**Small six-axis industrial arm with gripper**

**Who and why**
- For training schools and small assembly cells that load light parts on a bench. Sold through dealers, who install and service it.

**What it must do**
- Carry 3 kg at the tool flange, tool included, with 580 mm reach to the wrist centre.
- Repeat within 0.03 mm.
- Turn at 220°/s or more on the three main joints and 280°/s on the wrist joints.
- Turn at least 300° at the base, and a full turn each way at the tool.
- Come with an air gripper for 0.5 kg parts, opening at least 20 mm.
- Bring four air lines (5 bar) and ten signal lines to the forearm, inside the arm.

**What it fits**
- Table: four M10 bolts on a 150 mm square.
- Tools: ISO 9409-1-31.5-4-M5.
- Our separate controller: 200 V servo outputs, 24 V brakes, RS-485 encoders; 250 W on average.

**Limits**
- 30 kg with gripper; 780 mm high when parked; foot within 200 mm square (connectors may overhang behind).
- Indoors, 5 to 40 °C, two shifts, IP30.
- ISO 10218-1: hard stops on the three main joints that stop the arm at full speed and load.

**Service**
- A dealer changes wearing parts and re-zeroes the arm with hand tools.

**Volume, money, making**
- 3,000 a year.
- Factory cost €5,000 without controller.
- We are machine builders. Tooling for the whole arm may cost €400,000, and assemblers don't shim or fit by hand.

# The design

**What the reach and the load ask for**

I start at the shoulder, where everything adds up. With the arm stretched level, 3 kg hangs 580 + 72 = 652 mm from axis 2, which is 29.4 N × 0.652 m = 19 N m. I estimate the arm's own weight at 35 N m more, so axis 2 must hold about 54 N m. At the elbow the load sits 380 mm out; with the forearm that makes about 21 N m.

Repeatability chooses the gearing. At 652 mm, 0.03 mm is about 10 seconds of arc. A planetary gearbox with 3 minutes of backlash would let the tool move 0.57 mm. I take strain wave reducers with built-in crossed-roller bearings on all six axes.

Axes 1 and 2 share one bought drive: a 400 W motor and a size 25 reducer at 121:1. The motor gives 1.27 × 121 × 0.7 = 108 N m, so the reducer's 87 N m rating governs, with 217 N m at peak. Axis 3 has 150 W through size 17 at 101:1, rated at 31 N m. Axis 4 loses 0.12 of its motor's 0.32 N m to seal and bearings; the rest gives 0.20 × 80 × 0.7 = 11.2 N m, and I rate it at 10. Axes 5 and 6 have 50 W each and are rated at 4.8 and 3.7 N m. At 250°/s the large motors turn at 5,040 rpm, which goes into their order. Every motor has a brake, so a parked arm draws no holding current. The 250 W average also lets me leave out fans and vents: the motors shed their heat into the castings.

**Ten signals, four hoses and six motors' leads, all inside**

The services decide the layout more than the loads do. A single lower arm on one side would be lighter, but the harness would have to pass through two reducers or hang outside. I use two cheeks with 116 mm between them. The right one is driven by reducer 2 and carries reducer 3. The left one runs on ball bearings round hollow trunnions, with bores of 92 mm at the shoulder and 62 mm at the elbow, and the harness goes through those, at the shoulder under the tail of motor 2.

Motor 2 lies across the shoulder drum, in line with its reducer. Motor 3 can't do the same: 27 mm of reducer and 108 mm of motor make 135 mm, and they would block the left trunnion. It sits in a box between the cheeks, 153 mm below the elbow, and drives by a toothed belt. Motor 5 lies across the forearm, 102 mm behind its axis, because motor 6 fills the space on it.

In the base I could put motor 1 beside the axis and run the cables up the middle. That takes a hollow reducer and a belt stage, and axes 1 and 2 could no longer share one drive. So the motor hangs in a central tower and the harness rolls round it as a 488 mm loop, in a smooth moulded PP liner. It leaves by a slot in the swing plate.

Axis 4 needs a hollow motor and reducer. A fixed, PTFE-coated tube of 18 mm bore keeps the harness off the fast shaft. At axis 5 the reducer's own bearing carries the wrist, so the left prong carries no load and can be a plastic shell. It houses the lead of motor 6, coiled round an acetal reel. Acetal relaxes when warm, so a key as well as a press fit turns the reel.

**Castings within the tooling money**

Most of the nine structural pieces are hollow. Milled from solid they would cost too much at 3,000 a year. High-pressure dies for all nine would take the whole tooling budget, and they can't hold the sand cores that the shoulder and elbow need. I choose gravity die castings in A356, heat treated to T6, with most walls 3.5 to 5.5 mm thick, and milled only at seats and joints. Covers are moulded PC-ABS, 2 to 2.5 mm thick. The cheeks share one symmetrical outline, so one mould makes both arm covers. Brackets and motor plates are sheet steel.

Assemblers may not shim, and two cheeks on two axes would normally call for it. So the right-hand reducers alone locate the arm. In the left cheek the bearings' inner rings slide on their trunnions and stay 1 mm clear of the shoulders. The cheek finds its place, its screws are tightened, and a weak retaining compound then sets.

**Stopping a runaway**

Axes 1 to 3 meet polyurethane rings on steel pins one degree past their range. At full reach I estimate about 3 kg m² on axis 2. At 4.36 rad/s that is 29 J, and a ring that gives 3 mm sees 2 × 29 / 0.003 = 19 kN. A ring that survived this would be far larger than the joint has room for, so I treat ring and pin as spent after a full crash. The pin has a puller thread. The 14 mm shank bears on 33 mm of its seat, which brings about 215 MPa at the mouth, roughly the casting's yield. Axis 3 sees about 5.8 kN in a seat only 14 mm deep, and its mouth will also yield locally. All these seats are gauged after such a crash. These sums count only links and load; the spinning rotor and a motor still driving come on top, so before release the pins, the block and lugs that meet them, and the seats of pins and block must be sized again with both, and the seats made stronger.

**Building and servicing it**

Drives 1 and 2 are built on the bench. The harness is tied into the open base, then drive 1 and the swing plate close it. Shoulder, drive 2, drive cheek, elbow and cable cheek follow, and the harness is led on as the arm grows. The forearm arrives with reducers 4 and 5 in it; motor 5 goes in once the harness is tied. Drive 6 follows, then board, battery, rear box and covers, and last the gripper.

The gripper post is screwed to the flange before the gripper's sole closes the way to its screws. After that two radial screws free the gripper. Belts are tensioned by sliding the motor plates, 1.5 mm each way. Facing notches at the joints, a pin on the base and a line on the last reducer's ring give every axis its zero.

**Against the brief**

The model doesn't yet include the changes I ask for before release: it still has the old stop pins, block, lugs and seats and the tight bends of harness and gripper hoses, and it lacks the gripper's check valve and hand vent.

- Payload and reach: met at the flange, 3 kg and 580 mm, with 54 of 87 N m used on axis 2. Axis 5 is the limit: 4.8 N m / 29.4 N puts the load at most 163 mm from it, before the wrist's own weight. The fingertips are 209 mm out, so the controller's load diagram allows less there with the tool level.
- Repeatability: to be tested.
- Speeds: designed for 250°/s on the main axes and 320°/s or more on the wrist; to be tested.
- Travel: met, 330° at the base for the 300° asked, and 400° each way at the tool for 360°. The controller bars poses in which the folded arm would hit its base.
- Gripper: opening met, 28 mm between the open jaws for the 20 mm asked, with 24 mm of stroke. Each jaw presses with 48 N, so 2 × 48 N × 0.25 = 24 N of friction holds a 4.9 N part at rest. The grip in fast moves is to be tested.
- Services inside to the forearm: met. From there two hoses hang free to the gripper, and near the ends of axis 6 they wind round the post and bend tightly. Their length and guiding must be worked out again before release, so that they keep to the hose maker's least bend over the whole ±400°. A failed hose must not drop the part, and that is not met yet: before release the gripper's closing port needs a pilot-operated check valve, with a hand vent to free a caught finger. Its seat by the port, and a pilot line from the opening hose that stays clear of the jaws and the winding hoses, have to be worked out; it takes a little of the payload.
- Two shifts: not met yet. I estimate least bends of 16 to 26 mm in the harness where I would like 22 or more, so before release it needs new ways through the joints that open the bends under 22 mm. Axis 4 twists the 385 mm between the ties at elbow and forearm. A range of ±160° would make that 416° a metre, so I keep the axis to ±120°, which makes 312°. No tool direction is lost: as axis 5 bends both ways, ±90° would already do. The twist is still hard, and the harness is a wearing part; a life test then sets when it is changed.
- Hard stops: not met until pins, block, lugs and seats are sized again; then to be tested, with the damage named above.
- IP30: to be tested with the 2.5 mm probe; the gaps at the main joints are 1 to 1.5 mm.
- 5 to 40 °C: to be tested.
- Mass: met, 25.4 of 30 kg with gripper. Height: met, 700 of 780 mm. Foot: met, 180 of 200 mm.
- Table and tool faces: met, with four 12 mm holes for M10 on a 150 mm square, and four M5 threads on a 31.5 mm circle round a 20 mm recess. Controller: 200 V motors, 24 V brakes and RS-485 encoders match it; the 250 W is to be tested.
- Hand-tool service and zeroing: to be tested. A new harness means opening every link, and new stop pins have to be driven in.
- No shimming: to be tested on the first builds. The bearings float endways, but the 270 mm between the bores must agree in both cheeks within a few hundredths.
- Factory cost and tooling: not costed; both sums must be drawn up before release and held against €5,000 and €400,000. The shared drive, the shared cover and gravity dies serve them.

One casting risk remains: the thick root of the shoulder's trunnion may hold a small void, so first castings are X-rayed there.

design.py (build123d, millimetres) builds the pieces and their assembly, and ends with product, the parts list, where each made piece names the folder of its shop programs. Its other words: bodies: what moves as one, the first standing still; joins: how the copies of a body hold; joints: a tree, each at 0 in the pose drawn; stops: copies that meet at the end of a range; couples: gears, screws, belts and cables; order: each copy with the way it comes from, and how far; show: about six seconds of the product at work; stands: false if it is held, hung or bolted down; mounted: what a wall, door or bench holds; yearly: how many are made in a year; spec: the ratings, loads, sizes and flows of such a product; drives: what moves each axis; tools: tool points with their payload; unit: two parts of one bought reducer or screw; harnesses: wires and cables with their ends, holds and runs, cut to length. Part 1 of 4:

FILE: design.py
"""Six-axis industrial arm, 3 kg at 580 mm, with a pneumatic gripper.

Links are drawn with x forward, y to the robot's left and z up; covers, cheeks, plates and drives with z along their own axis.
"""

import math
from collections import defaultdict, namedtuple
from functools import cache

from build123d import *


# ---------------------------------------------------------------- Sizes

SHOULDER_HEIGHT, ARM_LENGTH, ELBOW_RISE, FOREARM_LENGTH, FLANGE_REACH = 290, 270, 70, 302, 72
RANGES = {1: (-165, 165), 2: (-110, 110), 3: (-110, 70), 4: (-120, 120), 5: (-120, 120), 6: (-400, 400)}
WRIST_BEND = 90
OVERRUN = 1  # the dampers are met this far past the working range

STOCK, WALL, SKIN, THIN_SKIN, SHEET = 1.5, 4.5, 2.5, 2, 1.5
DRAFT, LONG_DRAFT = math.tan(math.radians(1.5)), math.tan(math.radians(1.1))
SHUT_OFF = math.tan(math.radians(3.5))  # the lean of the faces on which the halves of a mould shut
LEAD_IN, EDGE_BREAK, FIT, DRILL_POINT = 0.5, 0.5, 0.03, 140
PRESS = 0.03  # pins and outer rings in their bores
MARK_WIDTH, MARK_DEPTH = 3, 1  # the notches that face each other across a joint at its zero
PITCH = {3: 0.5, 4: 0.7, 5: 0.8, 8: 1.25}
CLEAR = {3: 3.4, 4: 4.5, 5: 5.5}
HEAD = {3: 5.5, 4: 7, 5: 8.5}


def polar(r, angle):
    return r * math.cos(math.radians(angle)), r * math.sin(math.radians(angle))


def bolt_circle(d, count, first=0):
    return [polar(d / 2, first + k * 360 / count) for k in range(count)]


def corners(w, h, x=0, y=0):
    return [(x + i * w / 2, y + j * h / 2) for i, j in ((1, -1), (1, 1), (-1, 1), (-1, -1))]


def rounded(w, h, r, x=0, y=0):
    """An outline is a ring of circles (x, y, r), anticlockwise, joined by their tangents; r is negative in a hollow."""
    return [(*c, r) for c in corners(w - 2 * r, h - 2 * r, x, y)]


def grown(circles, by):
    return [(x, y, r + by) for x, y, r in circles]


def facing(origin, out, x=None):
    return Plane(origin=origin, z_dir=out, x_dir=x or ((0, out[0], 0) if abs(out[0]) == 1 else (1, 0, 0)))


FORE, AFT, LEFT, RIGHT, UP, DOWN = (1, 0, 0), (-1, 0, 0), (0, 1, 0), (0, -1, 0), (0, 0, 1), (0, 0, -1)

# Servo motors and strain wave reducers
Motor = namedtuple("Motor", "side corner flange pilot bolts screw shaft reach stator brake encoder cap flat seat", defaults=(0,))
MOTOR_400 = Motor(60, 80, 6, 50, bolt_circle(70, 4, 45), 5, 14, 30, 58, 26, 24, 44, 14)
MOTOR_150 = Motor(40, 54, 4, 30, bolt_circle(46, 2, 45), 4, 10, 17, 64, 24, 20, 38, None, 9)
MOTOR_100 = Motor(58, 72, 7, 42, corners(39, 53), 3, 25, 0, 54, 20, 18, 56, 22)
MOTOR_50 = Motor(40, 54, 4, 30, bolt_circle(46, 2, 45), 4, 10, 18, 36, 20, 20, 38, 9, 6)
Reducer = namedtuple("Reducer", "d ring length spline teeth bolts taps screw pilot nose o_ring cord")
SIZE_25 = Reducer(110, 22, 34, 85, 62, bolt_circle(102, 12, 15), bolt_circle(77, 16), 4, 80, 2, 66, 1.5)
SIZE_17 = Reducer(80, 16, 27, 60, 43, bolt_circle(74, 12, 15), bolt_circle(54, 16, 180 / 16), 3, 46, 5, 46, 1)
SIZE_14 = Reducer(70, 9, 18, 49, 34, bolt_circle(64, 8, 22.5), bolt_circle(43, 8, 22.5), 3, 24, 3, 36, 1)
CUP_14 = Reducer(70, 17, 20, 55, 34, bolt_circle(64, 4, 30) + bolt_circle(64, 4, 60), [polar(15, a + s) for a in (90, 180, 270) for s in (-14, 14)], 3, 14, 2, 9, 1)
HOLLOW, HOLLOW_REACH, KEY = 20, 29, 5
SHAFT_END, END_KEY, END_KEYWAY, END_TAP, END_WASHER = 8, 2, 5, 8, (3.2, 12, 0.8)  # the stepped ends of the small shafts, with a key to DIN 6885
CLAMP_D, CLAMP_HUB, CLAMP_SCREW = 42, (-22, -11), facing((4, 16.5, -15), FORE)  # the slit hub on the rotor of motor 4
ADAPTER_FLANGE, ADAPTER_LENGTH, ADAPTER_SPIGOT, HAT_O_RING = 8, 13, 92, 86
LARGE_SEAL, HOLLOW_SEAL, SMALL_SEAL = (14, 24, 5), (25, 42, 5), (10, 18, 4)
SHOULDER_BEARING, ELBOW_BEARING, BEARING_FACE, BEARING_FLOAT = (100, 125, 13), (70, 90, 10), 61, 1

# Belt stages, HTD 3M
Stage = namedtuple("Stage", "teeth width centres start")
BELT_PITCH, PULLEY_RIM, GROOVE, GROOVE_DEPTH, TOOTH_R, BELT_PLAY = 3, 1.2, 2, 1.2, 0.3, 0.8
PULLEY_RECESS, PULLEY_RECESS_D, PULLEY_PROUD = 1.5, 12.5, 0.5
BELT_3, BELT_5, BELT_5_SLOPE = Stage(30, 9, 153, 74.1), Stage(20, 6, 102, 50.6), 8
MOTOR_PLATE, TENSION_TRAVEL = 4, 3

# Base
FOOT, FOOT_HEIGHT, FOOT_BOLTS, FOOT_PINS = 180, 14, corners(150, 150), [(-60, -80), (-60, 80)]
FOOT_OUTLINE, BOLT_SEAT = rounded(FOOT, FOOT, 15), 21
BARREL_R, BARREL_TOP, BASE_PARTING, BASE_FLOOR = 89.5, 166, 8, 9
TOWER_R, TOWER_TOP, TOWER_WINDOW = 55.5, 127, 34
NECK_FACE, NECK_HALF, NECK_TOP = 109, 63, 155
NECK_SUMP, SUMP_FLOOR = rounded(40, 110, 6, -63), 12  # cores out the corners where neck, barrel and foot meet
BOX_LENGTH, BOX_FLANGE, BOX_BOTTOM, BOX_TOP, BOX_WALL = 84, 12, 20, 143, 3.5
BOX_MIDDLE = (BOX_BOTTOM + BOX_TOP) / 2
BOX_SCREWS = corners(106, 135, 0, BOX_MIDDLE)
PANEL, PANEL_SCREWS = (112, 112, 3), corners(102, 102, 0, BOX_MIDDLE)
POWER_AT, POWER_CUTOUT, POWER_HOLES = (0, 56), (66, 35), (83, 32)  # housing size 10 B of EN 175301-801
POWER_SCREWS = corners(*POWER_HOLES, *POWER_AT)
Receptacle = namedtuple("Receptacle", "flange screws barrel cutout pins")  # square-flange receptacles to MIL-DTL-26482
SHELL_12 = Receptacle(26.2, corners(20.62, 20.62), 19, 17.5, bolt_circle(11, 8) + bolt_circle(4, 2))
SHELL_14 = Receptacle(28.6, corners(23.01, 23.01), 22.2, 21, bolt_circle(13.2, 12) + bolt_circle(6.6, 6) + [(0, 0)])
SIGNAL_AT, USER_AT = (-24, 113), (24, 113)
PANEL_UNIONS = [(x, 88) for x in (-24, -8, 8, 24)]
LID_D, LID_RECESS, LID_SCREWS = 115, 4, bolt_circle(107, 4, 15)
CARRIER, CARRIER_HEIGHT, EARTH_AT = (112, 76, 3), 99, (-51, 48)
CARRIER_SCREWS = corners(102, 62, 0, CARRIER_HEIGHT)
BOARD, BOARD_HEIGHT, BOARD_HOLES, STANDOFF = (92, 46, 1.6), 86, corners(84, 38), 8
BOARD_SOCKETS = {**{f"J{k + 1}": (11 * k - 27.5, -12) for k in range(6)}, "J7": (0, 13), "J8": (40, 0)}
ENCODER_PINS = {axis: [f"SUPPLY{axis}", "GND", f"ENC{axis}_A", f"ENC{axis}_B", "BAT", "GND", "SCREEN"] for axis in RANGES}
HOST_PINS = ["+24V", "GND", *[net for pins in ENCODER_PINS.values() for net in pins[2:4]], "SCREEN", "SCREEN"]
BATTERY, BATTERY_HEIGHT, BATTERY_EARS = (54, 16, 16), 120, [(-32, 0), (32, 0)]  # above all leads, in line with the rear box's window
LOOP_R, LOOP_START, LOOP_END, LOOP_TOE = 67, 220, 244, 9  # where the axis 1 cable loop is tied to base and swing plate
LINER, LINER_PLAY, LINER_TOP, LINER_BORE, LINER_SCREW = 1.2, 0.3, 165, 121, [polar(LOOP_R, 155)]
LINER_GATE, LINER_GATE_ANGLE, LINER_GATE_TOP = 84, 201, 52

# Swing plate and shoulder
PLATE_R, PLATE_BOTTOM, PLATE_TOP, PILOT_DEPTH = 107, 167, 180, 2
PLATE_WEB = 9  # carries the arm's tilting moment from the rim, past the cable slot, to the hub
PLATE_SCREWS = [polar(98, s * a) for a in (8, 72, 128) for s in (1, -1)]
PLATE_PINS, PIN_SLIP = [polar(98, 100), polar(98, -100)], 5.02  # pressed into the swing plate; the shoulder slips onto them
PIN_SLOT = [(PLATE_PINS[1][0], PLATE_PINS[1][1] + s) for s in (-1, 1)]  # in line with the two dowels: the first locates the shoulder, the second only clocks it
ZERO_PIN, ZERO_PIN_SEAT, ZERO_R, ZERO_ANGLE = (6, 24), 8, 111, -156
DRUM_R, DRUM_HALF, DRUM_HEIGHT, PEDESTAL_HALF = 61.5, 56.5, SHOULDER_HEIGHT - PLATE_TOP, 34
DRIVE_2_SEAT, COLUMN_BLEND, RIDGE_HALF = 40, 6, 29
FEED_PAD, FEED_PADS = 14, [polar(53, a) for a in (30, 90, 150)]  # lead from the risers to the ring that carries drive 2, and are bored away
GAUGE_FACE, GAUGE_PAD, GAUGE_HOLES = Plane.XZ.offset(PLATE_R + 0.5), rounded(36, 12, 3, 0, 6.5), [(-13, 6.5), (13, 6.5)]

# Stops: a polyurethane ring on a stepped steel pin, met by a steel block on axis 1 and by cast lugs on axes 2 and 3.
DAMPER_D, DAMPER_HEIGHT, DAMPER_STRETCH, DAMPER_SEAT, LUG_R = 22, 10, 0.4, 47, 5
STOP_PIN, STOP_SHANK, STOP_BOSS, STOP_SEAT, SHORT_STOP_SEAT, STOP_FLOOR = 10, 14, 24, 36, 14, 7
STOP_BLOCK, BLOCK_SINK, BLOCK_ANGLE, BLOCK_HOLES, BLOCK_GRIP = (14, 26, 16), 6, -26, [(0, -6.5), (0, 6.5)], 9.5
STOP_1_R, STOP_2_R, STOP_2_ANGLE, STOP_3_R = 99, 77, 140, 62
LUG_REACH = LUG_R + DAMPER_D / 2
LUG_3_TIP = DAMPER_SEAT + 2  # passes over the cast bosses round the damper seats as the ring gives
CONTACT_2, CONTACT_3 = 2 * math.degrees(math.asin(LUG_REACH / 2 / STOP_2_R)), math.degrees(math.asin(LUG_REACH / STOP_3_R))  # from a lug to the damper that it touches
DAMPERS_1 = [polar(STOP_1_R, BLOCK_ANGLE + 180)]
DAMPERS_2 = [polar(STOP_2_R, 90 + s * STOP_2_ANGLE) for s in (1, -1)]
LUGS_2 = [polar(STOP_2_R, 90 + s * (STOP_2_ANGLE - RANGES[2][1] - OVERRUN - CONTACT_2)) for s in (1, -1)]
DAMPERS_3 = [polar(STOP_3_R, end - 90 + math.copysign(OVERRUN + CONTACT_3, end)) for end in RANGES[3]]

# Lower arm
CHEEK = [(0, 0, 72), (155, 82, -100), (0, ARM_LENGTH, 51), (-155, 82, -100)]
CHEEK_INSIDE, CHEEK_FLOOR, CHEEK_PAD, CHEEK_SEAM = 58, 63, 66, 79
COVER_CROWN, COVER_LEAN, COVER_BEVEL = 105, 2.1, (23, 9)
COVER_SCREWS = [(s * x, y) for x, y in ((51, 46), (38, 236)) for s in (1, -1)]
CROSS_HEIGHT, CROSS_END = ARM_LENGTH - BELT_3.centres, 46
CROSS_BOX = rounded(74, 66, 12, 0, CROSS_HEIGHT)
CROSS_SCREWS, CROSS_WINDOW = corners(50, 40, 0, CROSS_HEIGHT), 44
TOOLING_HOLES, EQUIPMENT_HOLE = [(-49, 46), (49, 46)], (17, 168)
EQUIPMENT_THREAD, EQUIPMENT_BOSS, EQUIPMENT_BOSS_DEPTH = 8, 12, 13  # the hole ends blind in a boss, which keeps the cable space shut
PLATE_3, PLATE_3_SLOTS = rounded(54, 88, 5), corners(40, 72)
CHEEK_TIE = (1, 175)

# Elbow
ELBOW = [(-45, 96, 36), (-51, 36, 30), (-15, -12, 20), (40, 4, -20), (90, 42, 18), (90, 100, 18), (78, 121, 19)]
ELBOW_HALF, ELBOW_EDGE, ELBOW_BLEND, ELBOW_DRUM_R, SEAM_HEIGHT, SEAM_SLOPE = 45, 16, 4, 51, 67.5, 23
SEAM = Plane.XY.offset(SEAM_HEIGHT).rotated((0, -SEAM_SLOPE, 0))
SEAM_SCREWS, LEDGE = [(-78, 24), (-78, -24), (92, 35), (92, -35)], -68
NOSE_R, NOSE_END, NOSE_BLEND, COLLAR_FACE, BULKHEAD = 44.6, 146, 8, 147, 111
SEAM_BEAD, SEAM_BEAD_HEIGHT = 0.7, 4
NOSE_PAD_AT, NOSE_PAD_TOP, NOSE_PAD_HOLES, SIDE_PAD_HOLES = 133, 50, [(0, -10), (0, 10)], [(44, 37), (56, 29)]
SIDE_LEDGE, ELBOW_EARTH = 30, (-44, 36)

# Forearm, from axis 5
FORK_BACK, FORK_ROOT, FORK_HALF, FORK_GAP, FORK_SEAM, PRONG_R = -144, -67, 43, 32.5, 52, 39.5
FORK = [(0, 0, PRONG_R), (-62, 3, 40), (FORK_BACK + 8, FORK_HALF - 8, 8), (FORK_BACK + 8, 8 - FORK_HALF, 8), (-62, -3, 40)]
FORK_CROWN, FORK_BEVEL, FORK_SCREWS = 63, (12, 7), [(-17, 34.5), (-17, -34.5), (-138, 0)]
RING_RELIEFS, RELIEF_D, RELIEF_DEPTH = [(-30, 45), (-30, -45)], 36, 3.5
COLLAR_R, ROOT_BEVEL = 42, (8, 5)
REDUCER_5_SEAT, PLATE_5_SEAT, FORK_FLOOR = 37.5, 38.5, 39.5
MOTOR_5_AT = polar(BELT_5.centres, 180 + BELT_5_SLOPE)
PLATE_5 = [(30, -14.5, 6), (30, -4, 6), (15, 27.5, 6), (-15, 27.5, 6), (-30, -4, 6), (-30, -14.5, 6)]
PLATE_5_SLOTS = [(-29, -14), (29, -14), (0, 28)]  # clear of the belt, so that they are tightened with it taut
SHELL_BACK, SHELL_GAP, SHELL_SCREWS = -78, 0.5, [(-71.5, -30), (-71.5, -8), (-71.5, 30)]
OUTLET_FACE, OUTLET_WALL, OUTLET_AT, OUTLET_UNIONS = 42, 8, (-123, 30), corners(13, 16, -94, 30)
HOSE_SCREW, HOSE_HEADING = (-126, 48.5), 175  # the tie that takes the pull of the gripper's hoses
TUBE, TUBE_END, TUBE_PRESS, TUBE_PLAY, TUBE_FLOAT, FORK_EARTH = (19, 0.5, 149), 160, 0.08, 0.3, 0.8, (-90, 24)
BUSH_D, BUSH_SEAT, BUSH_LENGTH, BUSH_GROOVE, BUSH_SINK = 24, 12, 23, (17.5, 21.5), SIZE_17.nose + 0.5
BUSH_RIM, BUSH_FLANGE, BUSH_GRIP, BUSH_PLAY, BUSH_SCREWS = 42, 5, 3, 0.1, bolt_circle(33, 2, 90)

# Tilt body, flange and tool
TILT_HALF, TILT_R, TILT_FACE, TILT_SEAM, TILT_TAIL, TILT_BLEND, EAR_R = 31.5, 39.5, 46, 14, 62, 2, 28.5
TILT_FLAT_R = 43  # the sides stay flat this far from axis 5, and so pass the prongs' edges
HUB_D, HUB_BORE, HUB_END, TILT_INSIDE = 56, 50, 34, 23.5
REEL_D, REEL_LENGTH, REEL_WALL, REEL_SKIRT, REEL_PRESS = 40, 25, 1.6, 6, 0.25  # the reel of the axis 5 coil
REEL_TIE, REEL_TIE_SLOT, REEL_GATE, REEL_GATE_FLOOR = 18, (4, 1.6), (20, 76, 132), 12
REEL_KEYWAY, REEL_KEY_WIDTH, REEL_KEY_DEPTH, REEL_KEY_PLAY = [(0, HUB_BORE / 2 - 1), (0, HUB_D / 2)], 3, 5, 0.2
LEAD_6, COIL_R, COIL_WRAP = 5.2, 24.5, 900  # the lead of motor 6, and its radius and degrees of wrap with the tool hanging
TILT_SCREWS = corners(52, 66)
FLANGE_D, FLANGE_THICK, FLANGE_RECESS, FLANGE_CIRCLE, FLANGE_PIN = 40, 8.5, 20, 31.5, 5  # ISO 9409-1-31.5-4-M5
FLANGE_TAPS = bolt_circle(FLANGE_CIRCLE, 4, 45)
POST_LENGTH, POST_D, POST_FLANGE, POST_SOLE, POST_RIM = 44, 22, 4, 5, 41
STEM_D, STEM_LENGTH, STEM_SCREWS, STEM_SINK, STEM_PIN_AT = 12, 23, [(0, 8), (0, 18)], 3, [(8.5, 0)]
GRIPPER, SLIDE, SLIDE_AT, JAW_STROKE = (33, 68, 21), (22, 16, 5), 26, 12
GRIPPER_PORTS, GRIPPER_PLUGS = [(-10, 12), (10, 12)], [(-28, 15), (28, 15)]
GRIPPER_TAP, GRIPPER_PIN, GRIPPER_PIN_AT = 5.8, (3, 8), [(0, 16)]
GRIPPER_RECESS, SOLE_PLAY = 8, 0.1  # the spigot's play takes up the scatter of its distance from the pin
FINGER_PLATE, FINGER_WEB, FINGER_LENGTH, FINGER_HOLES = 4, 6, 26, [(-7.5, 0), (7.5, 0)]
JAW_SLOT, JAW_SCREW, JAW_LENGTH = 3, (0, -3), 43
JAW = [(-12, 0), (8, 0), (8, 8), (2, JAW_LENGTH), (-12, JAW_LENGTH), (-12, 41), (-8, 33), (-12, 25)]

# Cable brackets
BRACKET_SPAN, BRACKET_FOOT, BRACKET_ROOT, BRACKET_POST, BRACKET_HEAD, TIE_ARM, TIE_HEIGHT = 18, (14, 27), 7.5, (8, 19), (22, 5), 7.5, 16
BRIDGE_SPAN, BRIDGE_FOOT, BRIDGE_ASIDE, BRIDGE_POST_AT, TALL_POST, MOUNT_SCREW = 82, (10, 92), 19, 24.5, 44, (0, 7.5)

# ---------------------------------------------------------------- Shapes that recur


def tangents(circles, inset=0):
    """For each circle of an outline: where its arc starts, its middle and where it ends."""
    normals = [math.atan2(b[1] - a[1], b[0] - a[0]) - math.acos((a[2] - b[2]) / math.dist(a[:2], b[:2])) for a, b in zip(circles, circles[1:] + circles[:1])]
    arcs = []
    for k, (x, y, r) in enumerate(circles):
        turn = (normals[k] - normals[k - 1]) % math.tau - (math.tau if r < 0 else 0)
        arcs.append([(x + (r - inset) * math.cos(a), y + (r - inset) * math.sin(a)) for a in (normals[k - 1] + turn * f for f in (0, 0.5, 1))])
    return arcs


def outline(circles, inset=0):
    arcs = tangents(circles, inset)
    with BuildSketch() as sketch:
        with BuildLine():
            for arc, following in zip(arcs, arcs[1:] + arcs[:1]):
                ThreePointArc(*arc)
                Line(arc[2], following[0])
        make_face()
    return sketch.face()


def drafted(circles, levels, plane=Plane.XY, first=0, last=0):
    """An outline lofted through levels (height, inset); first and last round the edges of its two ends."""
    with BuildPart() as body:
        loft([plane.offset(z) * outline(circles, inset) for z, inset in levels], ruled=True)
        for radius, (z, _) in ((first, levels[0]), (last, levels[-1])):
            if radius:
                fillet([e for e in body.edges() if abs(plane.to_local_coords(e @ 0.5).Z - z) < 1e-4], radius)
    return body.solid()


def taper(circles, start, end, plane=Plane.XY, inset=0, edge=0, draft=DRAFT):
    """An outline that narrows by the draft from start to end."""
    return drafted(circles, [(start, inset), (end, inset + abs(end - start) * draft)], plane, last=edge)


def profile(points):
    """A polygon; a third number rounds that corner."""
    with BuildSketch() as sketch:
        with BuildLine():
            Polyline(*[p[:2] for p in points], close=True)
        make_face()
        for p in points:
            if len(p) > 2:
                fillet(sketch.vertices().sort_by_distance((*p[:2], 0))[0], p[2])
    return sketch.face()


def turned(points, plane=Plane.XY):
    """A profile (radius, height) revolved about the plane's normal."""
    section = Plane(origin=plane.origin, x_dir=plane.x_dir, z_dir=-plane.y_dir)
    with BuildPart() as body:
        revolve(section * profile(points), Axis(plane.origin, plane.z_dir))
    return body.solid()


def ring(bore, d, start, end, plane=Plane.XY):
    return turned([(bore / 2, start), (d / 2, start), (d / 2, end), (bore / 2, end)], plane)


def rods(spots, d, start, end, plane=Plane.XY, draft=0, edge=0):
    """Round bosses or holes at spots of a plane, narrowing by the draft from start to end."""
    tip = (d / 2 - abs(end - start) * draft, end, edge)[:3 if edge else 2]
    return [turned([(0, start), (d / 2, start), tip, (0, end)], shifted(plane, *spot)) for spot in spots]


def rod(d, start, end, plane=Plane.XY, draft=0, edge=0):
    return rods([(0, 0)], d, start, end, plane, draft, edge)[0]


def prism(points, start, end, plane=Plane.XY):
    return Solid.extrude(plane.offset(start) * profile(points), plane.z_dir * (end - start))


def block(w, h, start, end, x=0, y=0, plane=Plane.XY):
    return prism(corners(w, h, x, y), start, end, plane)


def shifted(plane, x=0, y=0, z=0, turn=0):
    return Plane(plane.location * Pos(x, y, z) * Rot(0, 0, turn))


def flipped(plane):
    return Plane(origin=plane.origin, x_dir=plane.x_dir, z_dir=-plane.z_dir)


def cut(shapes):
    add(shapes, mode=Mode.SUBTRACT)


def blended(first, second, r):
    """Two bodies that flow into each other."""
    with BuildPart() as body:
        add(first + second)
        fillet([e for e in body.edges() if all(solid.shell().distance_to(e @ 0.5) < 0.001 for solid in (first, second))], r)
    return body.solid()


def creases(body):
    """The edges at which two faces meet at an angle."""
    normals = defaultdict(list)
    for face in body.faces():
        for edge in face.edges():
            normals[edge].append(face.normal_at(edge @ 0.5))
    return [edge for edge, pair in normals.items() if pair[0].get_angle(pair[-1]) > 10]


# ---------------------------------------------------------------- Machined features
# Each stands on a plane whose normal points out of the metal; "above" is how high over that plane the cut begins.

Skim = namedtuple("Skim", "name plane")
Pocket = namedtuple("Pocket", "name plane outline above")
Rim = namedtuple("Rim", "name plane outline width")
Bore = namedtuple("Bore", "name plane d depth cored fit above", defaults=(0, False, 0))
Spigot = namedtuple("Spigot", "name plane d depth around fit", defaults=(False,))
BackFace = namedtuple("BackFace", "name plane d depth through")
Drilled = namedtuple("Drilled", "name plane spots d depth above", defaults=(0,))
Sunk = namedtuple("Sunk", "name plane spots d depth above", defaults=(0,))
Reamed = namedtuple("Reamed", "name plane spots d depth through above", defaults=(False, 0))
Tapped = namedtuple("Tapped", "name plane spots d depth through above", defaults=(False, 0))
Notch = namedtuple("Notch", "name plane start end depth")
Slot = namedtuple("Slot", "name plane ends width depth")
Broken = namedtuple("Broken", "name plane outline")  # the edge round a cut face; the outline may be a single circle
Mouths = namedtuple("Mouths", "name plane spots d")  # the broken edges of holes
BACK_FACE_WIDTH = 4


def pilot(hole):
    """Diameter and depth of the drill that goes before a tap or reamer."""
    if isinstance(hole, Tapped):
        return round(hole.d - PITCH[hole.d], 1), hole.depth + (0.3 if hole.through else 2 * PITCH[hole.d])
    return round(hole.d - 0.2, 1), hole.depth + 1


def swept(f):
    """The metal that a feature takes away."""
    match f:
        case Skim():
            return [block(900, 900, 0, 30, plane=f.plane)]
        case Pocket():
            return [taper(f.outline, 0, f.above, f.plane, draft=0)]
        case Rim():
            band = Face(outline(f.outline, -2).outer_wire(), [outline(f.outline, f.width).outer_wire()])
            return [Solid.extrude(f.plane * band, f.plane.z_dir * 2 * STOCK)]
        case Bore(fit=True):
            return [turned([(0, -f.depth), (f.d / 2, -f.depth), (f.d / 2, -LEAD_IN), (f.d / 2 + LEAD_IN, 0), (0, 0)], f.plane)]
        case Bore():
            return [rod(f.d, -f.depth, f.above, f.plane)]
        case Spigot():
            top = [(f.d / 2 - LEAD_IN, 0), (f.d / 2, -LEAD_IN)] if f.fit else [(f.d / 2, 0)]
            return [turned([(f.d / 2, -f.depth), (f.around / 2, -f.depth), (f.around / 2, 0), *top], f.plane)]
        case BackFace():
            return [rod(f.d, -f.depth - BACK_FACE_WIDTH, -f.depth, f.plane)]
        case Notch():
            return [taper([(*f.start, MARK_WIDTH / 2), (*f.end, MARK_WIDTH / 2)], -f.depth, 0, f.plane, draft=0)]
        case Slot():
            return [taper([(*end, f.width / 2) for end in f.ends], -f.depth, 0, f.plane, draft=0)]
        case Mouths():
            return rods(f.spots, f.d + 2 * EDGE_BREAK, 0, -EDGE_BREAK, f.plane, draft=1)
        case Broken(outline=[(x, y, r)]):
            return [turned([(r - EDGE_BREAK, 0), (r + EDGE_BREAK, -2 * EDGE_BREAK), (r + EDGE_BREAK, 0)], shifted(f.plane, x, y))]
        case Broken():
            foot = (-2 * EDGE_BREAK, -EDGE_BREAK)
            return [taper(f.outline, foot[0], 0, f.plane, -2 * EDGE_BREAK, draft=0) - drafted(f.outline, [foot, (0, EDGE_BREAK)], f.plane)]
        case Drilled() | Sunk() | Reamed(through=True) | Tapped(through=True):
            return rods(f.spots, f.d, -f.depth, f.above, f.plane)
    d, depth = pilot(f)
    tip = depth + d / 2 / math.tan(math.radians(DRILL_POINT / 2))
    section = [(0, -tip), (d / 2, -depth), (d / 2, -f.depth), (f.d / 2, -f.depth), (f.d / 2, f.above), (0, f.above)]
    return [turned(section, shifted(f.plane, *spot)) for spot in f.spots]


def machine(features):
    for feature in features:
        cut(swept(feature))


def stop_seats(plane, spots, depth=STOP_SEAT):
    return Reamed("stop pins", plane, spots, STOP_SHANK - PRESS, depth)


def broken_rim(name, plane, r):
    return Broken(name, plane, [(0, 0, r)])


def zero_mark(axis, plane, r, angle, length=4):
    """A notch in a rim of radius r."""
    return Notch(f"zero mark of axis {axis}", plane, polar(r + MARK_WIDTH, angle), polar(r - MARK_DEPTH + MARK_WIDTH / 2, angle), length)


def bracket_holes(span=BRACKET_SPAN):
    return [(0, -span / 2), (0, span / 2)]


def screw_wells(spots, d, floor, top, plane=Plane.XY, grow=0):
    """The recesses in a cover that take its screw heads."""
    return rods(spots, d + 2 * grow, floor, top, plane, draft=-LONG_DRAFT)


# ---------------------------------------------------------------- Base

REAR = facing((-NECK_FACE, 0, 0), AFT)
UNDERSIDE, FOOT_TOP = facing((0, 0, 0), DOWN), Plane.XY.offset(FOOT_HEIGHT)
BASE_TIE = shifted(Plane.XY, *polar(LOOP_R, LOOP_START), BASE_FLOOR, LOOP_START)


def barrel_r(z):
    return BARREL_R - (z - BASE_PARTING) * LONG_DRAFT


def barrel_bore(z):
    top = BARREL_TOP + STOCK
    return barrel_r(top) - 4 - (top + 1 - z) * LONG_DRAFT


def loop_room():
    """The ring-shaped room between barrel and tower in which the harness rolls"""
    top, deck = BARREL_TOP + STOCK + 1, TOWER_TOP + STOCK
    return turned([(0, deck), (TOWER_R, deck), (TOWER_R + (deck - BASE_FLOOR) * LONG_DRAFT, BASE_FLOOR, 2),
                   (barrel_bore(BASE_FLOOR), BASE_FLOOR, 2), (barrel_bore(top), top), (0, top)])


@cache
def neck_room():
    with BuildPart() as room:
        add(taper(rounded(110, 123, 8, 0, BOX_MIDDLE), 30, -70, REAR, draft=0))
        add(taper(NECK_SUMP, BOX_BOTTOM + 10, SUMP_FLOOR, inset=0.2, edge=3))
        cut(turned([(0, 84), (barrel_r(84) + 1, 84), (barrel_r(160) + 1, 160), (0, 160)]))
        cut([taper(rounded(22, 10, 4.9, x + math.copysign(6, x), y), 4.6, -72, REAR, draft=0) for x, y in (*CARRIER_SCREWS, EARTH_AT)])
        cut(loop_room())
        cut(rod(2 * LOOP_R, 0, BARREL_TOP))
        cut(taper(rounded(34, 32, 8, 5, 3), NECK_TOP, NECK_TOP - STOP_SEAT - STOP_FLOOR, shifted(Plane.XY, *DAMPERS_1[0])))  # boss of the stop pin
    return room.solids().sort_by(SortBy.VOLUME)[-1]


def foot_blend():
    """The barrel runs out into the corners of the foot."""
    with BuildPart() as blend:
        add(turned([(0, FOOT_HEIGHT - 1), (BARREL_R + 7, FOOT_HEIGHT - 1), (BARREL_R + 0.8, FOOT_HEIGHT + 1.2, 6), (BARREL_R - 2, FOOT_HEIGHT + 9), (0, FOOT_HEIGHT + 9)]))
        add(taper(FOOT_OUTLINE, BASE_PARTING, 30, inset=3), mode=Mode.INTERSECT)
    return blend.solid()


@cache
def base_casting():
    top = BARREL_TOP + STOCK
    with BuildPart() as casting:
        add(drafted(FOOT_OUTLINE, [(-STOCK, 0.3), (BASE_PARTING, 0), (FOOT_HEIGHT, 0.2)], last=2.5))
        add(turned([(0, BASE_PARTING), (BARREL_R, BASE_PARTING), (barrel_r(top), top), (0, top)], shifted(Plane.XY, turn=180)))
        add(foot_blend())
        add(taper(rounded(73, 2 * NECK_HALF, 3.5, -76.5, 0), BASE_PARTING, NECK_TOP, draft=LONG_DRAFT))
        cut(swept(Mouths("bolt seats", FOOT_TOP, FOOT_BOLTS, BOLT_SEAT)))  # cast in, as no chamfer mill passes the barrel
        cut(loop_room())
        cut(turned([(0, -2), (50, -2), (47.6, TOWER_TOP - 17), (44.8, TOWER_TOP - 11), (44.4, TOWER_TOP + 3), (0, TOWER_TOP + 3)]))  # room for motor 1
        cut(neck_room())
    return casting.part


BASE_CUTS = [
    Skim("mounting face", UNDERSIDE),
    Broken("foot", UNDERSIDE, grown(FOOT_OUTLINE, -0.25)),
    Bore("lid recess", UNDERSIDE, LID_D + 1, LID_RECESS, 98),
    Drilled("foundation bolts", UNDERSIDE, FOOT_BOLTS, 12, FOOT_HEIGHT),
    Reamed("foundation pins", UNDERSIDE, FOOT_PINS, 6, FOOT_HEIGHT, True),
    Tapped("lid screws", UNDERSIDE.offset(-LID_RECESS), LID_SCREWS, 3, 8),
    Tapped("cable bracket", flipped(BASE_TIE).offset(BASE_FLOOR), bracket_holes(), 3, BASE_FLOOR, True),
    Tapped("loop liner", UNDERSIDE, [(x, -y) for x, y in LINER_SCREW], 3, BASE_FLOOR, True),
    Skim("barrel rim", Plane.XY.offset(BARREL_TOP)),
    broken_rim("barrel rim", Plane.XY.offset(BARREL_TOP), barrel_r(BARREL_TOP)),
    Bore("tower face", Plane.XY.offset(TOWER_TOP), 116, 0, 86, above=2),
    Bore("drive seat", Plane.XY.offset(TOWER_TOP), ADAPTER_SPIGOT, 15, 88, True),
    Tapped("drive screws", Plane.XY.offset(TOWER_TOP), SIZE_25.bolts, 4, 11.5),
    stop_seats(Plane.XY.offset(NECK_TOP), DAMPERS_1),
    Reamed("zero pin", Plane.XY.offset(NECK_TOP), [polar(ZERO_R, ZERO_ANGLE)], ZERO_PIN[0] - PRESS, ZERO_PIN_SEAT),
    Sunk("seats of the foundation bolts", FOOT_TOP, FOOT_BOLTS, BOLT_SEAT, 1 + EDGE_BREAK),
    Skim("box face", REAR),
    Tapped("box, carrier and earth screws", REAR, [*BOX_SCREWS, *CARRIER_SCREWS, EARTH_AT], 4, 10),
    Sunk("way for the leads of motor 1", REAR.offset(-50), [(0, TOWER_WINDOW)], 22, 15),
]


def make_base():
    with BuildPart() as base:
        add(base_casting())
        machine(BASE_CUTS)
    return base.part


def loop_liner_body(inset=0):
    floor, foot = BASE_FLOOR + inset, barrel_bore(BASE_FLOOR + inset) - LINER_PLAY - inset
    return turned([(0, floor), (foot, floor, 3 - inset), (barrel_bore(LINER_TOP + inset) - LINER_PLAY - inset, LINER_TOP + inset), (0, LINER_TOP + inset)])


def liner_gate():
    return taper(rounded(60, LINER_GATE, 8, LOOP_R), BASE_FLOOR - 1, LINER_GATE_TOP, shifted(Plane.XY, turn=LINER_GATE_ANGLE), edge=4, draft=0.06)


def make_loop_liner():
    """A seamless cup in the barrel, on whose wall and floor the axis 1 loop rolls; the harness comes in by a gate below the loop's path"""
    with BuildPart() as liner:
        add(loop_liner_body())
        cut([loop_liner_body(LINER), rod(LINER_BORE, 0, LINER_TOP)])
        cut(liner_gate())
        cut(rods(LINER_SCREW, CLEAR[3], 0, LINER_TOP))
    return liner.part


def box_section(bottom, top, r):
    """The rear box's outline, whose sides lean with the neck of the base."""
    low, high = (NECK_HALF - (z - BASE_PARTING) * LONG_DRAFT - r for z in (bottom + r, top - r))
    return [(low, bottom + r, r), (high, top - r, r), (-high, top - r, r), (-low, bottom + r, r)]


def rear_box_room(wall=BOX_WALL):
    return taper(box_section(BOX_BOTTOM, BOX_TOP, 8), -STOCK - 1, BOX_LENGTH - 1.5 * wall, inset=wall, edge=1.5, draft=LONG_DRAFT)


@cache
def rear_box_casting():
    with BuildPart() as casting:
        add(taper(box_section(BASE_PARTING, NECK_TOP, 4), -STOCK, BOX_FLANGE, draft=LONG_DRAFT))
        add(taper(box_section(BOX_BOTTOM, BOX_TOP, 8), -STOCK, BOX_LENGTH + STOCK, edge=3, draft=LONG_DRAFT))
        loft([Plane.XY.offset(z) * outline(rounded(w, h, 1.5, 0, BOX_TOP - 4 + h / 2)) for z, w, h in ((BOX_FLANGE - 1, 88, 15), (38, 84, 11), (50, 72, 3.2))], ruled=True)
        cut(rear_box_room())
        cut(taper(rounded(80, 22, 6, 0, BOX_TOP - 4), -STOCK - 1, 39, draft=0.1))
        cut(taper(rounded(94, 96, 5, 0, BOX_MIDDLE), BOX_LENGTH + 3, BOX_LENGTH - 8))
    return casting.part


REAR_BOX_CUTS = [
    Skim("joint face", UNDERSIDE),
    Drilled("flange screws", UNDERSIDE, [(x, -y) for x, y in BOX_SCREWS], CLEAR[4], BOX_FLANGE),
    Skim("panel face", Plane.XY.offset(BOX_LENGTH)),
    Tapped("panel screws", Plane.XY.offset(BOX_LENGTH), PANEL_SCREWS, 3, 1.5 * BOX_WALL, True),
]


def make_rear_box():
    with BuildPart() as box:
        add(rear_box_casting())
        machine(REAR_BOX_CUTS)
    return box.part


# ---------------------------------------------------------------- Swing plate and shoulder; z = 0 is the face between them

PLATE_THICK = PLATE_TOP - PLATE_BOTTOM
PLATE_UNDER = UNDERSIDE.offset(PLATE_THICK)
PLATE_TIE = flipped(shifted(Plane.XY, *polar(LOOP_R + 0.5, LOOP_END), -PLATE_THICK, LOOP_END + 180 + LOOP_TOE))  # its post stands inside the loop, which presses outward
BLOCK_SEAT = flipped(shifted(Plane.XY, *polar(STOP_1_R, BLOCK_ANGLE), BLOCK_SINK - PLATE_THICK, BLOCK_ANGLE))
COLUMN_TIE = shifted(Plane.XY, 10, -8, turn=180)
CABLE_SLOT = [(*polar(64, 162), 14), (*polar(68, 180), 13), (*polar(68, 200), 13), (*polar(67, 215), 12)]


@cache
def swing_plate_casting():
    bottom, web = -PLATE_THICK - STOCK, PLATE_WEB - PLATE_THICK
    with BuildPart() as casting:
        add(turned([(0, bottom), (PLATE_R - 0.4, bottom), (PLATE_R, STOCK), (90, STOCK), (88, web, 3), (50, web, 3), (48, STOCK),
                    (30, STOCK), (28, -5, 3), (0, -5)]))
        cut(taper(CABLE_SLOT, bottom - 1, STOCK + 1, draft=-DRAFT))
        add(taper(rounded(16, 64, 4, COLUMN_TIE.origin.X), -6, STOCK, draft=0.05))  # rib under the tall bracket
    return casting.part


SWING_PLATE_CUTS = [
    Skim("shoulder face", Plane.XY),
    broken_rim("shoulder face", Plane.XY, PLATE_R),
    Reamed("shoulder dowels", Plane.XY, PLATE_PINS, 5 - PRESS, 6),
    Drilled("reducer screws", Plane.XY, SIZE_25.taps, CLEAR[4], PLATE_THICK),
    Drilled("shoulder screws", Plane.XY, PLATE_SCREWS, CLEAR[5], PLATE_THICK),
    Tapped("stop block", shifted(Plane.XY, *polar(STOP_1_R, BLOCK_ANGLE), turn=BLOCK_ANGLE), BLOCK_HOLES, 5, PLATE_THICK - BLOCK_SINK + 0.5),
    Skim("underside", PLATE_UNDER),
    broken_rim("underside", PLATE_UNDER, PLATE_R - 0.4),
    Bore("reducer seat", PLATE_UNDER, SIZE_25.spline, PILOT_DEPTH, 0, True),
    Sunk("their heads", PLATE_UNDER, PLATE_SCREWS, HEAD[5] + 1, 5),
    Mouths("counterbores", PLATE_UNDER, PLATE_SCREWS, HEAD[5] + 1),
    Pocket("seat of the stop block", BLOCK_SEAT, rounded(26, STOP_BLOCK[1] + 0.2, 2.6, 3), BLOCK_SINK),
    Tapped("cable bracket", PLATE_TIE, bracket_holes(), 3, PLATE_WEB, True),
    Tapped("tall bracket", COLUMN_TIE, bracket_holes(), 3, 7.5),
    zero_mark(1, PLATE_UNDER, PLATE_R - 0.3, -ZERO_ANGLE, 8),
]


def make_swing_plate():
    with BuildPart() as plate:
        add(swing_plate_casting())
        machine(SWING_PLATE_CUTS)
    return plate.part


DRUM_RIGHT, DRUM_LEFT = facing((0, 0, DRUM_HEIGHT), RIGHT), facing((0, 0, DRUM_HEIGHT), LEFT, AFT)
TRUNNION_2_END = BEARING_FACE + SHOULDER_BEARING[2] + BEARING_FLOAT
BRIDGE_SEAT = shifted(DRUM_LEFT, BRIDGE_ASIDE, 0, TRUNNION_2_END, 180)


def drum(r, trunnion, end, plane):
    """A joint's drum, drafted from its middle, with stock on its right end and on the trunnion at its left."""
    half, small = DRUM_HALF + STOCK, trunnion / 2 + STOCK
    return turned([(0, -half), (r - half * LONG_DRAFT, -half), (r, 0), (r - half * LONG_DRAFT, half), (small + 3.5, half),
                   (small + 3, BEARING_FACE + STOCK), (small + 0.4, BEARING_FACE + STOCK), (small, end + STOCK), (0, end + STOCK)], shifted(plane, turn=-90))


def pedestal(inset, rim, bottom):
    """The skirt and the column that flows out of it."""
    x, y, r = DRUM_R - 1, PEDESTAL_HALF, 12
    side = x - r - (y - r) * LONG_DRAFT
    column = [(side, r - y, r), (x - 30, 0, 30), (side, y - r, r), (-side, y - r, r), (30 - x, 0, 30), (-side, r - y, r)]
    with BuildPart() as body:
        add(turned([(0, bottom), (rim, bottom), (rim, 11 + (PLATE_R - rim) / 4 - inset, 9 - inset), (20, 33 - inset), (0, 33 - inset)], shifted(Plane.XY, turn=180)))
        add(taper(column, 5, DRUM_HEIGHT, inset=inset, draft=0))
        fillet([e for e in body.edges() if 15 < e.bounding_box().min.Z and e.bounding_box().max.Z < 34], 13 + inset)
    return body.solid()


def cable_hump(inset, rim, bottom):
    """The raised back of the skirt, over the harness."""
    with BuildPart() as hump:
        add(turned([(0, bottom), (rim, bottom), (rim, 25 - inset, 7 - inset), (0, 28 - inset)]))
        add(taper([(-45, 22, 8), (-110, 50, 8), (-110, -50, 8), (-45, -22, 8)], -30, 40, inset=inset, draft=0), mode=Mode.INTERSECT)
    return hump.solid()


def skirt_ridge(inset, rim, bottom):
    """The front of the column runs on over the skirt, down to its rim."""
    half, root, height = RIDGE_HALF - inset, 50, 15.5
    top = height + 0.45 * (rim - root)
    with BuildPart() as ridge:
        add(turned([(0, bottom), (rim, bottom), (rim, height, 7), (root, top), (0, top)], shifted(Plane.XY, turn=180)))
        add(block(80, 2 * half, bottom, top, root + 41), mode=Mode.INTERSECT)
        fillet([e for e in ridge.edges() if abs(abs(e.center().Y) - half) < 0.01 and e.center().X > root + 2 and e.center().Z > bottom + 0.1], 4)
    return ridge.solid()


@cache
def shoulder_skin():
    with BuildPart() as skin:
        skirt = blended(pedestal(0, PLATE_R, -STOCK), skirt_ridge(0, PLATE_R - 6, 0), COLUMN_BLEND)
        add(blended(skirt, drum(DRUM_R, SHOULDER_BEARING[0], TRUNNION_2_END, DRUM_LEFT), COLUMN_BLEND))
        add(cable_hump(0, PLATE_R - 1, 0))
        for x, y in DAMPERS_2:
            add(taper([(x, y, 11), (0.6 * x, 0.75 * y, 11.5)], 20, DAMPER_SEAT + 1, DRUM_RIGHT, edge=1))
        add(taper(GAUGE_PAD, 80, PLATE_R + 1.5, Plane.XZ, inset=-0.7))
    return skin.part


@cache
def shoulder_room():
    """The hollow of skirt, column and drum"""
    inner = DRUM_R - 5.5
    with BuildPart() as room:
        add(pedestal(WALL, 91, -20))
        add(cable_hump(WALL, 99, -20))
        add(skirt_ridge(WALL, 90, -10))
        cut(rod(SIZE_25.d, DRIVE_2_SEAT, 28, DRUM_RIGHT))
        add(turned([(0, -80), (54, -80), (54, -DRIVE_2_SEAT - STOCK), (44.5, -DRIVE_2_SEAT - STOCK), (44.5, -28), (inner, -26, 3), (inner, 50, 4),
                    (46, 52, 8), (46, 98), (0, 98)], shifted(DRUM_LEFT, turn=-90)))
        cut(rods(FEED_PADS, FEED_PAD, DRIVE_2_SEAT, DRUM_HALF + STOCK, DRUM_RIGHT))
        cut(rods(DAMPERS_2, STOP_BOSS, DAMPER_SEAT, DAMPER_SEAT - STOP_SEAT - STOP_FLOOR, DRUM_RIGHT, edge=3))
        cut([taper(rounded(9, 24, 4.4, BRIDGE_ASIDE, s * (BRIDGE_SPAN / 2 + 7.5)), 60, TRUNNION_2_END + STOCK, DRUM_LEFT, draft=0) for s in (1, -1)])
    return room.part


@cache
def shoulder_casting():
    with BuildPart() as casting:
        add(shoulder_skin())
        cut(shoulder_room())
    return casting.part


def drum_edge(plane, r):
    return broken_rim("drum end", plane.offset(DRUM_HALF), r - DRUM_HALF * LONG_DRAFT)


def trunnion_cuts(plane, d, end, drum_r):
    """The reducer locates the joint; the inner ring of this second bearing is a sliding fit, and finds its place clear of the shoulder."""
    shoulder = BEARING_FACE - BEARING_FLOAT
    return [Bore("trunnion end", plane.offset(end), d + 6, 0, d - 30, above=2),
            Spigot("bearing seat", plane.offset(end), d - FIT, end - shoulder, d + 14, True),
            Spigot("drum end", plane.offset(shoulder), d + 5, shoulder - DRUM_HALF, 2 * drum_r + 2),
            drum_edge(plane, drum_r)]


SHOULDER_CUTS = [
    Skim("plate face", UNDERSIDE),
    broken_rim("plate face", UNDERSIDE, PLATE_R),
    Tapped("plate screws", UNDERSIDE, PLATE_SCREWS, 5, 9.5),
    Reamed("first dowel", UNDERSIDE, PLATE_PINS[:1], PIN_SLIP, 6.5),
    Slot("slot for the second dowel", UNDERSIDE, PIN_SLOT, PIN_SLIP, 6.5),
    Bore("drum end", DRUM_RIGHT.offset(DRUM_HALF), 2 * DRUM_R + 1, 0, 106, above=2),
    drum_edge(DRUM_RIGHT, DRUM_R),
    Bore("room for the reducer", DRUM_RIGHT.offset(DRUM_HALF), SIZE_25.d + 1, DRUM_HALF - DRIVE_2_SEAT, 88),
    Bore("drive seat", DRUM_RIGHT.offset(DRIVE_2_SEAT), ADAPTER_SPIGOT, 13, 88, True),
    Tapped("drive screws", DRUM_RIGHT.offset(DRIVE_2_SEAT), SIZE_25.bolts, 4, 14, True),
    Sunk("damper seats", DRUM_RIGHT.offset(DAMPER_SEAT), DAMPERS_2, 24, 0, 2),
    stop_seats(DRUM_RIGHT.offset(DAMPER_SEAT), DAMPERS_2),
    zero_mark(2, DRUM_RIGHT.offset(DRUM_HALF), DRUM_R - DRUM_HALF * LONG_DRAFT, 0),
    Skim("gauge pad", GAUGE_FACE),
    Broken("gauge pad", GAUGE_FACE, grown(GAUGE_PAD, 0.2)),  # a lighter break, clear of the skirt's rim
    Tapped("gauge screws", GAUGE_FACE, GAUGE_HOLES, 4, 5),
    *trunnion_cuts(DRUM_LEFT, SHOULDER_BEARING[0], TRUNNION_2_END, DRUM_R),
    Tapped("cable bridge", BRIDGE_SEAT, bracket_holes(BRIDGE_SPAN), 3, 8),
]

def make_shoulder_housing():
    with BuildPart() as housing:
        add(shoulder_casting())
        machine(SHOULDER_CUTS)
    return housing.part


# ---------------------------------------------------------------- Lower arm; y runs from axis 2 to axis 3, z outward from the robot's middle

AT_ELBOW = shifted(Plane.XY, 0, ARM_LENGTH)
INWARD = facing((0, 0, 0), DOWN, AFT)
OUTPUT_2 = DRIVE_2_SEAT + ADAPTER_FLANGE + SIZE_25.length
DOME_STEP, DOME_TOP = OUTPUT_2 + 2.5, OUTPUT_2 + 8


@cache
def cheek_tray():
    rim = CHEEK_SEAM + STOCK
    with BuildPart() as tray:
        add(taper(CHEEK, rim, CHEEK_INSIDE, edge=2.5))
        cut(taper(CHEEK, rim + 1, CHEEK_FLOOR, inset=WALL, edge=3))
        for x, y in COVER_SCREWS:
            reach = 4.5 if y < CROSS_HEIGHT else 8
            add(taper([(x, y, 5.5), (x + math.copysign(reach, x), y + 1, 4.5)], CHEEK_FLOOR - 1, rim))
    return tray.part


def cross_box_room(wall=4):
    return taper(CROSS_BOX, CHEEK_SEAM, 2.5 * wall - CROSS_END, inset=wall - 0.4, edge=3, draft=LONG_DRAFT)


@cache
def drive_cheek_casting():
    with BuildPart() as casting:
        add(cheek_tray())
        add(turned([(0, 60), (61.8, 60), (61.2, DOME_STEP, 3), (48, DOME_STEP + 0.3, 2), (47.5, DOME_TOP + STOCK), (30, DOME_TOP + STOCK),
                    (28, OUTPUT_2 + 4, 2), (0, OUTPUT_2 + 4)]))
        cut(turned([(0, 57), (57.3, 57), (56.7, OUTPUT_2 - PILOT_DEPTH, 3), (0, OUTPUT_2 - PILOT_DEPTH)]))  # dome over reducer 2
        add(rod(86, CHEEK_FLOOR - 1, CHEEK_PAD + 2, AT_ELBOW, DRAFT, 1.5))
        add(rod(84, CHEEK_INSIDE + 1, CHEEK_INSIDE - 1, AT_ELBOW, DRAFT))
        add(taper(rounded(58, 92, 7, 0, CROSS_HEIGHT), CHEEK_FLOOR - 1, CHEEK_PAD + STOCK))
        add([taper([(s * 39, 45, 2.2), (s * 35, 237, 2.2)], CHEEK_FLOOR - 1, 72, edge=1) for s in (1, -1)])  # ribs
        add(taper(CROSS_BOX, CHEEK_INSIDE + 1, -CROSS_END - STOCK, edge=3, draft=LONG_DRAFT))
        add(taper(CROSS_BOX, CHEEK_INSIDE + 1, 43, inset=-2, edge=1.5))
        add(taper([(*lug, LUG_R + 0.2) for lug in LUGS_2], CHEEK_INSIDE + 1, DAMPER_SEAT + 1))
        add(taper([(0, s * 4 - STOP_3_R, LUG_R + 0.2) for s in (1, -1)], CHEEK_INSIDE + 1, LUG_3_TIP, AT_ELBOW))
        cut(cross_box_room())
    return casting.part


def inward(z, y=0):
    return shifted(INWARD, 0, y, -z)


CHEEK_RIM_CUTS = [Skim("cover face", Plane.XY.offset(CHEEK_SEAM)), Tapped("cover screws", Plane.XY.offset(CHEEK_SEAM), COVER_SCREWS, 3, 8)]
DRIVE_CHEEK_CUTS = [
    Skim("dome", Plane.XY.offset(DOME_TOP)),
    Rim("cover face", Plane.XY.offset(CHEEK_SEAM), CHEEK, 8),
    Sunk("lower screw bosses", Plane.XY.offset(CHEEK_SEAM), COVER_SCREWS[:2], 13, 0, 2),
    Sunk("upper screw bosses", Plane.XY.offset(CHEEK_SEAM), COVER_SCREWS[2:], 18, 0, 2),
    CHEEK_RIM_CUTS[1],
    Pocket("motor pad", Plane.XY.offset(CHEEK_PAD), rounded(60, 94, 7, 0, CROSS_HEIGHT), 2),
    Tapped("motor plate", shifted(Plane.XY, 0, CROSS_HEIGHT, CHEEK_PAD), PLATE_3_SLOTS, 4, CHEEK_PAD - CHEEK_INSIDE, True),
    Drilled("reducer 2 screws", Plane.XY.offset(DOME_TOP), SIZE_25.taps, CLEAR[4], DOME_TOP - OUTPUT_2 + PILOT_DEPTH),
    Tapped("reducer 3 screws", AT_ELBOW.offset(CHEEK_PAD + 2), SIZE_17.bolts, 3, 11, True),
    Skim("cross box end", inward(-CROSS_END)),
    Bore("window for the motor plugs", inward(-CROSS_END, CROSS_HEIGHT), CROSS_WINDOW, 10.5),
    Tapped("cable cheek screws", inward(-CROSS_END), CROSS_SCREWS, 5, 10, True),
    Bore("reducer 2 seat", inward(OUTPUT_2 - PILOT_DEPTH), SIZE_25.spline, PILOT_DEPTH, 0, True),
    Bore("reducer 3 face", inward(CHEEK_INSIDE, ARM_LENGTH), 86, 0, above=2),
    Bore("reducer 3 seat", inward(CHEEK_INSIDE, ARM_LENGTH), SIZE_17.pilot, 10.5, 0, True),
    Notch("zero mark of axis 2", inward(CHEEK_INSIDE), (-DRUM_R - 1, 0), (-DRUM_R - 6, 0), MARK_DEPTH),
    zero_mark(3, inward(CHEEK_INSIDE, ARM_LENGTH), CHEEK[2][2] - 0.5, 90, 6),
]


def make_drive_cheek():
    with BuildPart() as cheek:
        add(drive_cheek_casting())
        machine(DRIVE_CHEEK_CUTS)
    return cheek.part


CHEEK_BEARINGS = [(Plane.XY, SHOULDER_BEARING), (AT_ELBOW, ELBOW_BEARING)]
CHEEK_TIE_SEAT = shifted(Plane.XY, *CHEEK_TIE, CHEEK_PAD + 3)


@cache
def cable_cheek_casting():
    with BuildPart() as casting:
        add(cheek_tray())
        add(taper(CROSS_BOX, CHEEK_INSIDE + 1, CROSS_END - STOCK, inset=-4, edge=4.5))
        cut(taper(CROSS_BOX, CHEEK_FLOOR + 1, CROSS_END + 8, inset=3, edge=2))
        add(taper([(*spot, 4) for spot in bracket_holes()], -7, 0, CHEEK_TIE_SEAT))  # rib under the cable bracket
        add(rods([EQUIPMENT_HOLE], EQUIPMENT_BOSS, -1, -EQUIPMENT_BOSS_DEPTH, inward(CHEEK_INSIDE), DRAFT, 2))
        for (plane, (_, d, width)), screw, end in zip(CHEEK_BEARINGS, COVER_SCREWS[::2], (-1, 1)):
            top = BEARING_FACE + width + 1
            add(rod(d + 9, CHEEK_FLOOR - 1, top, plane, DRAFT))
            add(taper(CHEEK, top, CHEEK_FLOOR - 1, inset=2).split(facing((*screw, CHEEK_FLOOR), (0, end, -DRAFT))))
            cut(turned([(0, 57), (d / 2 - 4.2, 57), (d / 2 - 4, BEARING_FACE + STOCK), (d / 2 - 1.8, BEARING_FACE + STOCK), (d / 2 - 1.3, 82), (0, 82)], plane))
    return casting.part


CABLE_CHEEK_CUTS = [
    Skim("cross box face", inward(CROSS_END)),
    Sunk("tooling holes", inward(CHEEK_INSIDE), TOOLING_HOLES, 4, 3),
    Tapped("hole for extra equipment", inward(CHEEK_INSIDE), [EQUIPMENT_HOLE], 5, EQUIPMENT_THREAD),
    *CHEEK_RIM_CUTS,
    *[Bore("bearing mouth", plane.offset(BEARING_FACE + width + 1), d + 1, 0, d - 4, above=8) for plane, (_, d, width) in CHEEK_BEARINGS],
    *[Bore("bearing seat", plane.offset(BEARING_FACE + width + 1), d - PRESS, width + 1, d - 9, True) for plane, (_, d, width) in CHEEK_BEARINGS],
    Bore("window for the motor plugs", shifted(Plane.XY, 0, CROSS_HEIGHT, CROSS_END + 8), CROSS_WINDOW, 8.5),
    Sunk("screw seats", Plane.XY.offset(CROSS_END + 8), CROSS_SCREWS, 10, 1),
    Drilled("cross box screws", Plane.XY.offset(CROSS_END + 7), CROSS_SCREWS, CLEAR[5], 7),
    Tapped("cable bracket", CHEEK_TIE_SEAT, bracket_holes(), 3, 7.5),
]


def make_cable_cheek():
    with BuildPart() as cheek:
        add(cable_cheek_casting())
        machine(CABLE_CHEEK_CUTS)
    return cheek.part


def crowned(rim, shoulder, top, edge, crown):
    """A cover's body: a wall from the rim to the shoulder, and a bevel from there to the top, both blended."""
    with BuildPart() as body:
        loft([rim, shoulder, top], ruled=True)
        for section, radius in ((top, crown), (shoulder, edge)):
            level = Plane(section)
            fillet([e for e in body.edges() if all(abs(level.to_local_coords(e @ t).Z) < 1e-3 for t in (0, 0.5, 1))], radius)
    return body.solid()


@cache
def arm_cover_body(inset=0):
    top = Plane.XY.offset(COVER_CROWN - CHEEK_SEAM - inset).rotated((-COVER_LEAN, 0, 0))
    width, drop = COVER_BEVEL
    return crowned(Plane.XY.offset(-inset) * outline(CHEEK, inset), top.offset(0.3 * inset - drop) * outline(CHEEK, inset + 0.8),
                   top * outline(CHEEK, width + 0.2 * inset), 6 - inset, 25 - inset)


def make_arm_cover():
    with BuildPart() as room:
        add(arm_cover_body(SKIN))
        cut(rods(COVER_SCREWS, 10, 0, 30, draft=-LONG_DRAFT))
    with BuildPart() as cover:
        add(arm_cover_body())
        cut(room.part)
        cut(screw_wells(COVER_SCREWS, 6.6, SKIN, 30))
        cut(rods(COVER_SCREWS, CLEAR[3], -1, 5))
    return cover.part


# ---------------------------------------------------------------- Elbow; the origin is on axis 3

ELBOW_RIGHT, ELBOW_LEFT = facing((0, 0, 0), RIGHT), facing((0, 0, 0), LEFT, AFT)
NOSE = facing((0, 0, ELBOW_RISE), FORE)
TRUNNION_3_END = BEARING_FACE + ELBOW_BEARING[2] + BEARING_FLOAT
OUTPUT_3, SEAT_4 = CHEEK_INSIDE - SIZE_17.length, COLLAR_FACE - SIZE_17.length
ELBOW_TIE = shifted(SEAM, -22, SIDE_LEDGE + 5, turn=-90)
NOSE_PAD = shifted(Plane.XY, NOSE_PAD_AT, 0, ELBOW_RISE + NOSE_PAD_TOP)


@cache
def elbow_body(inset=0):
    """Housing and cover as one: drafted from the middle for the die, its sides leaning in from the seam for the cover's mould."""
    side = Plane(origin=SEAM.origin + Vector(RIGHT) * (ELBOW_HALF - inset), z_dir=Vector(RIGHT) + SEAM.z_dir * LONG_DRAFT)
    with BuildPart() as body:
        add(taper(ELBOW, 0, 50, Plane.XZ, inset, draft=LONG_DRAFT))
        split(bisect_by=side, keep=Keep.BOTTOM)
        fillet(body.faces().sort_by(Axis.Y)[0].edges(), ELBOW_EDGE - inset)
        mirror(about=Plane.XZ)
    return body.solid()


@cache
def elbow_skin():
    nose = turned([(0, 80), (NOSE_R, 80), (NOSE_R - 0.4, NOSE_END + STOCK, 3), (0, NOSE_END + STOCK)], shifted(NOSE, turn=270))
    with BuildPart() as skin:
        add(blended(blended(elbow_body(), drum(ELBOW_DRUM_R, ELBOW_BEARING[0], TRUNNION_3_END, ELBOW_LEFT), ELBOW_BLEND), nose, NOSE_BLEND))
        split(bisect_by=SEAM.offset(STOCK), keep=Keep.BOTTOM)
        add(drafted(rounded(16, 15, 3, NOSE_PAD_AT, NOSE_PAD.origin.Z - 6), [(-17, 0.5), (0, 0), (17, 0.5)], Plane.XZ, 2, 2))  # gauge pad of axis 4
        add(taper([(58, 22, 3), (63, 30, 3), (43, 43, 3), (36, 30, 3)], 38, DAMPER_SEAT + 2, ELBOW_RIGHT, edge=1.5))  # gauge pad of axis 3
        for x, y in DAMPERS_3:
            add(taper([(x, y, 11), (0.7 * x, 0.7 * y, 11.5)], DAMPER_SEAT - SHORT_STOP_SEAT - STOP_FLOOR, DAMPER_SEAT + 1, ELBOW_RIGHT, edge=1))
        cut(rod(83.5, DRUM_HALF + 2, OUTPUT_3 + PILOT_DEPTH, ELBOW_RIGHT, DRAFT, 2))
    return skin.part
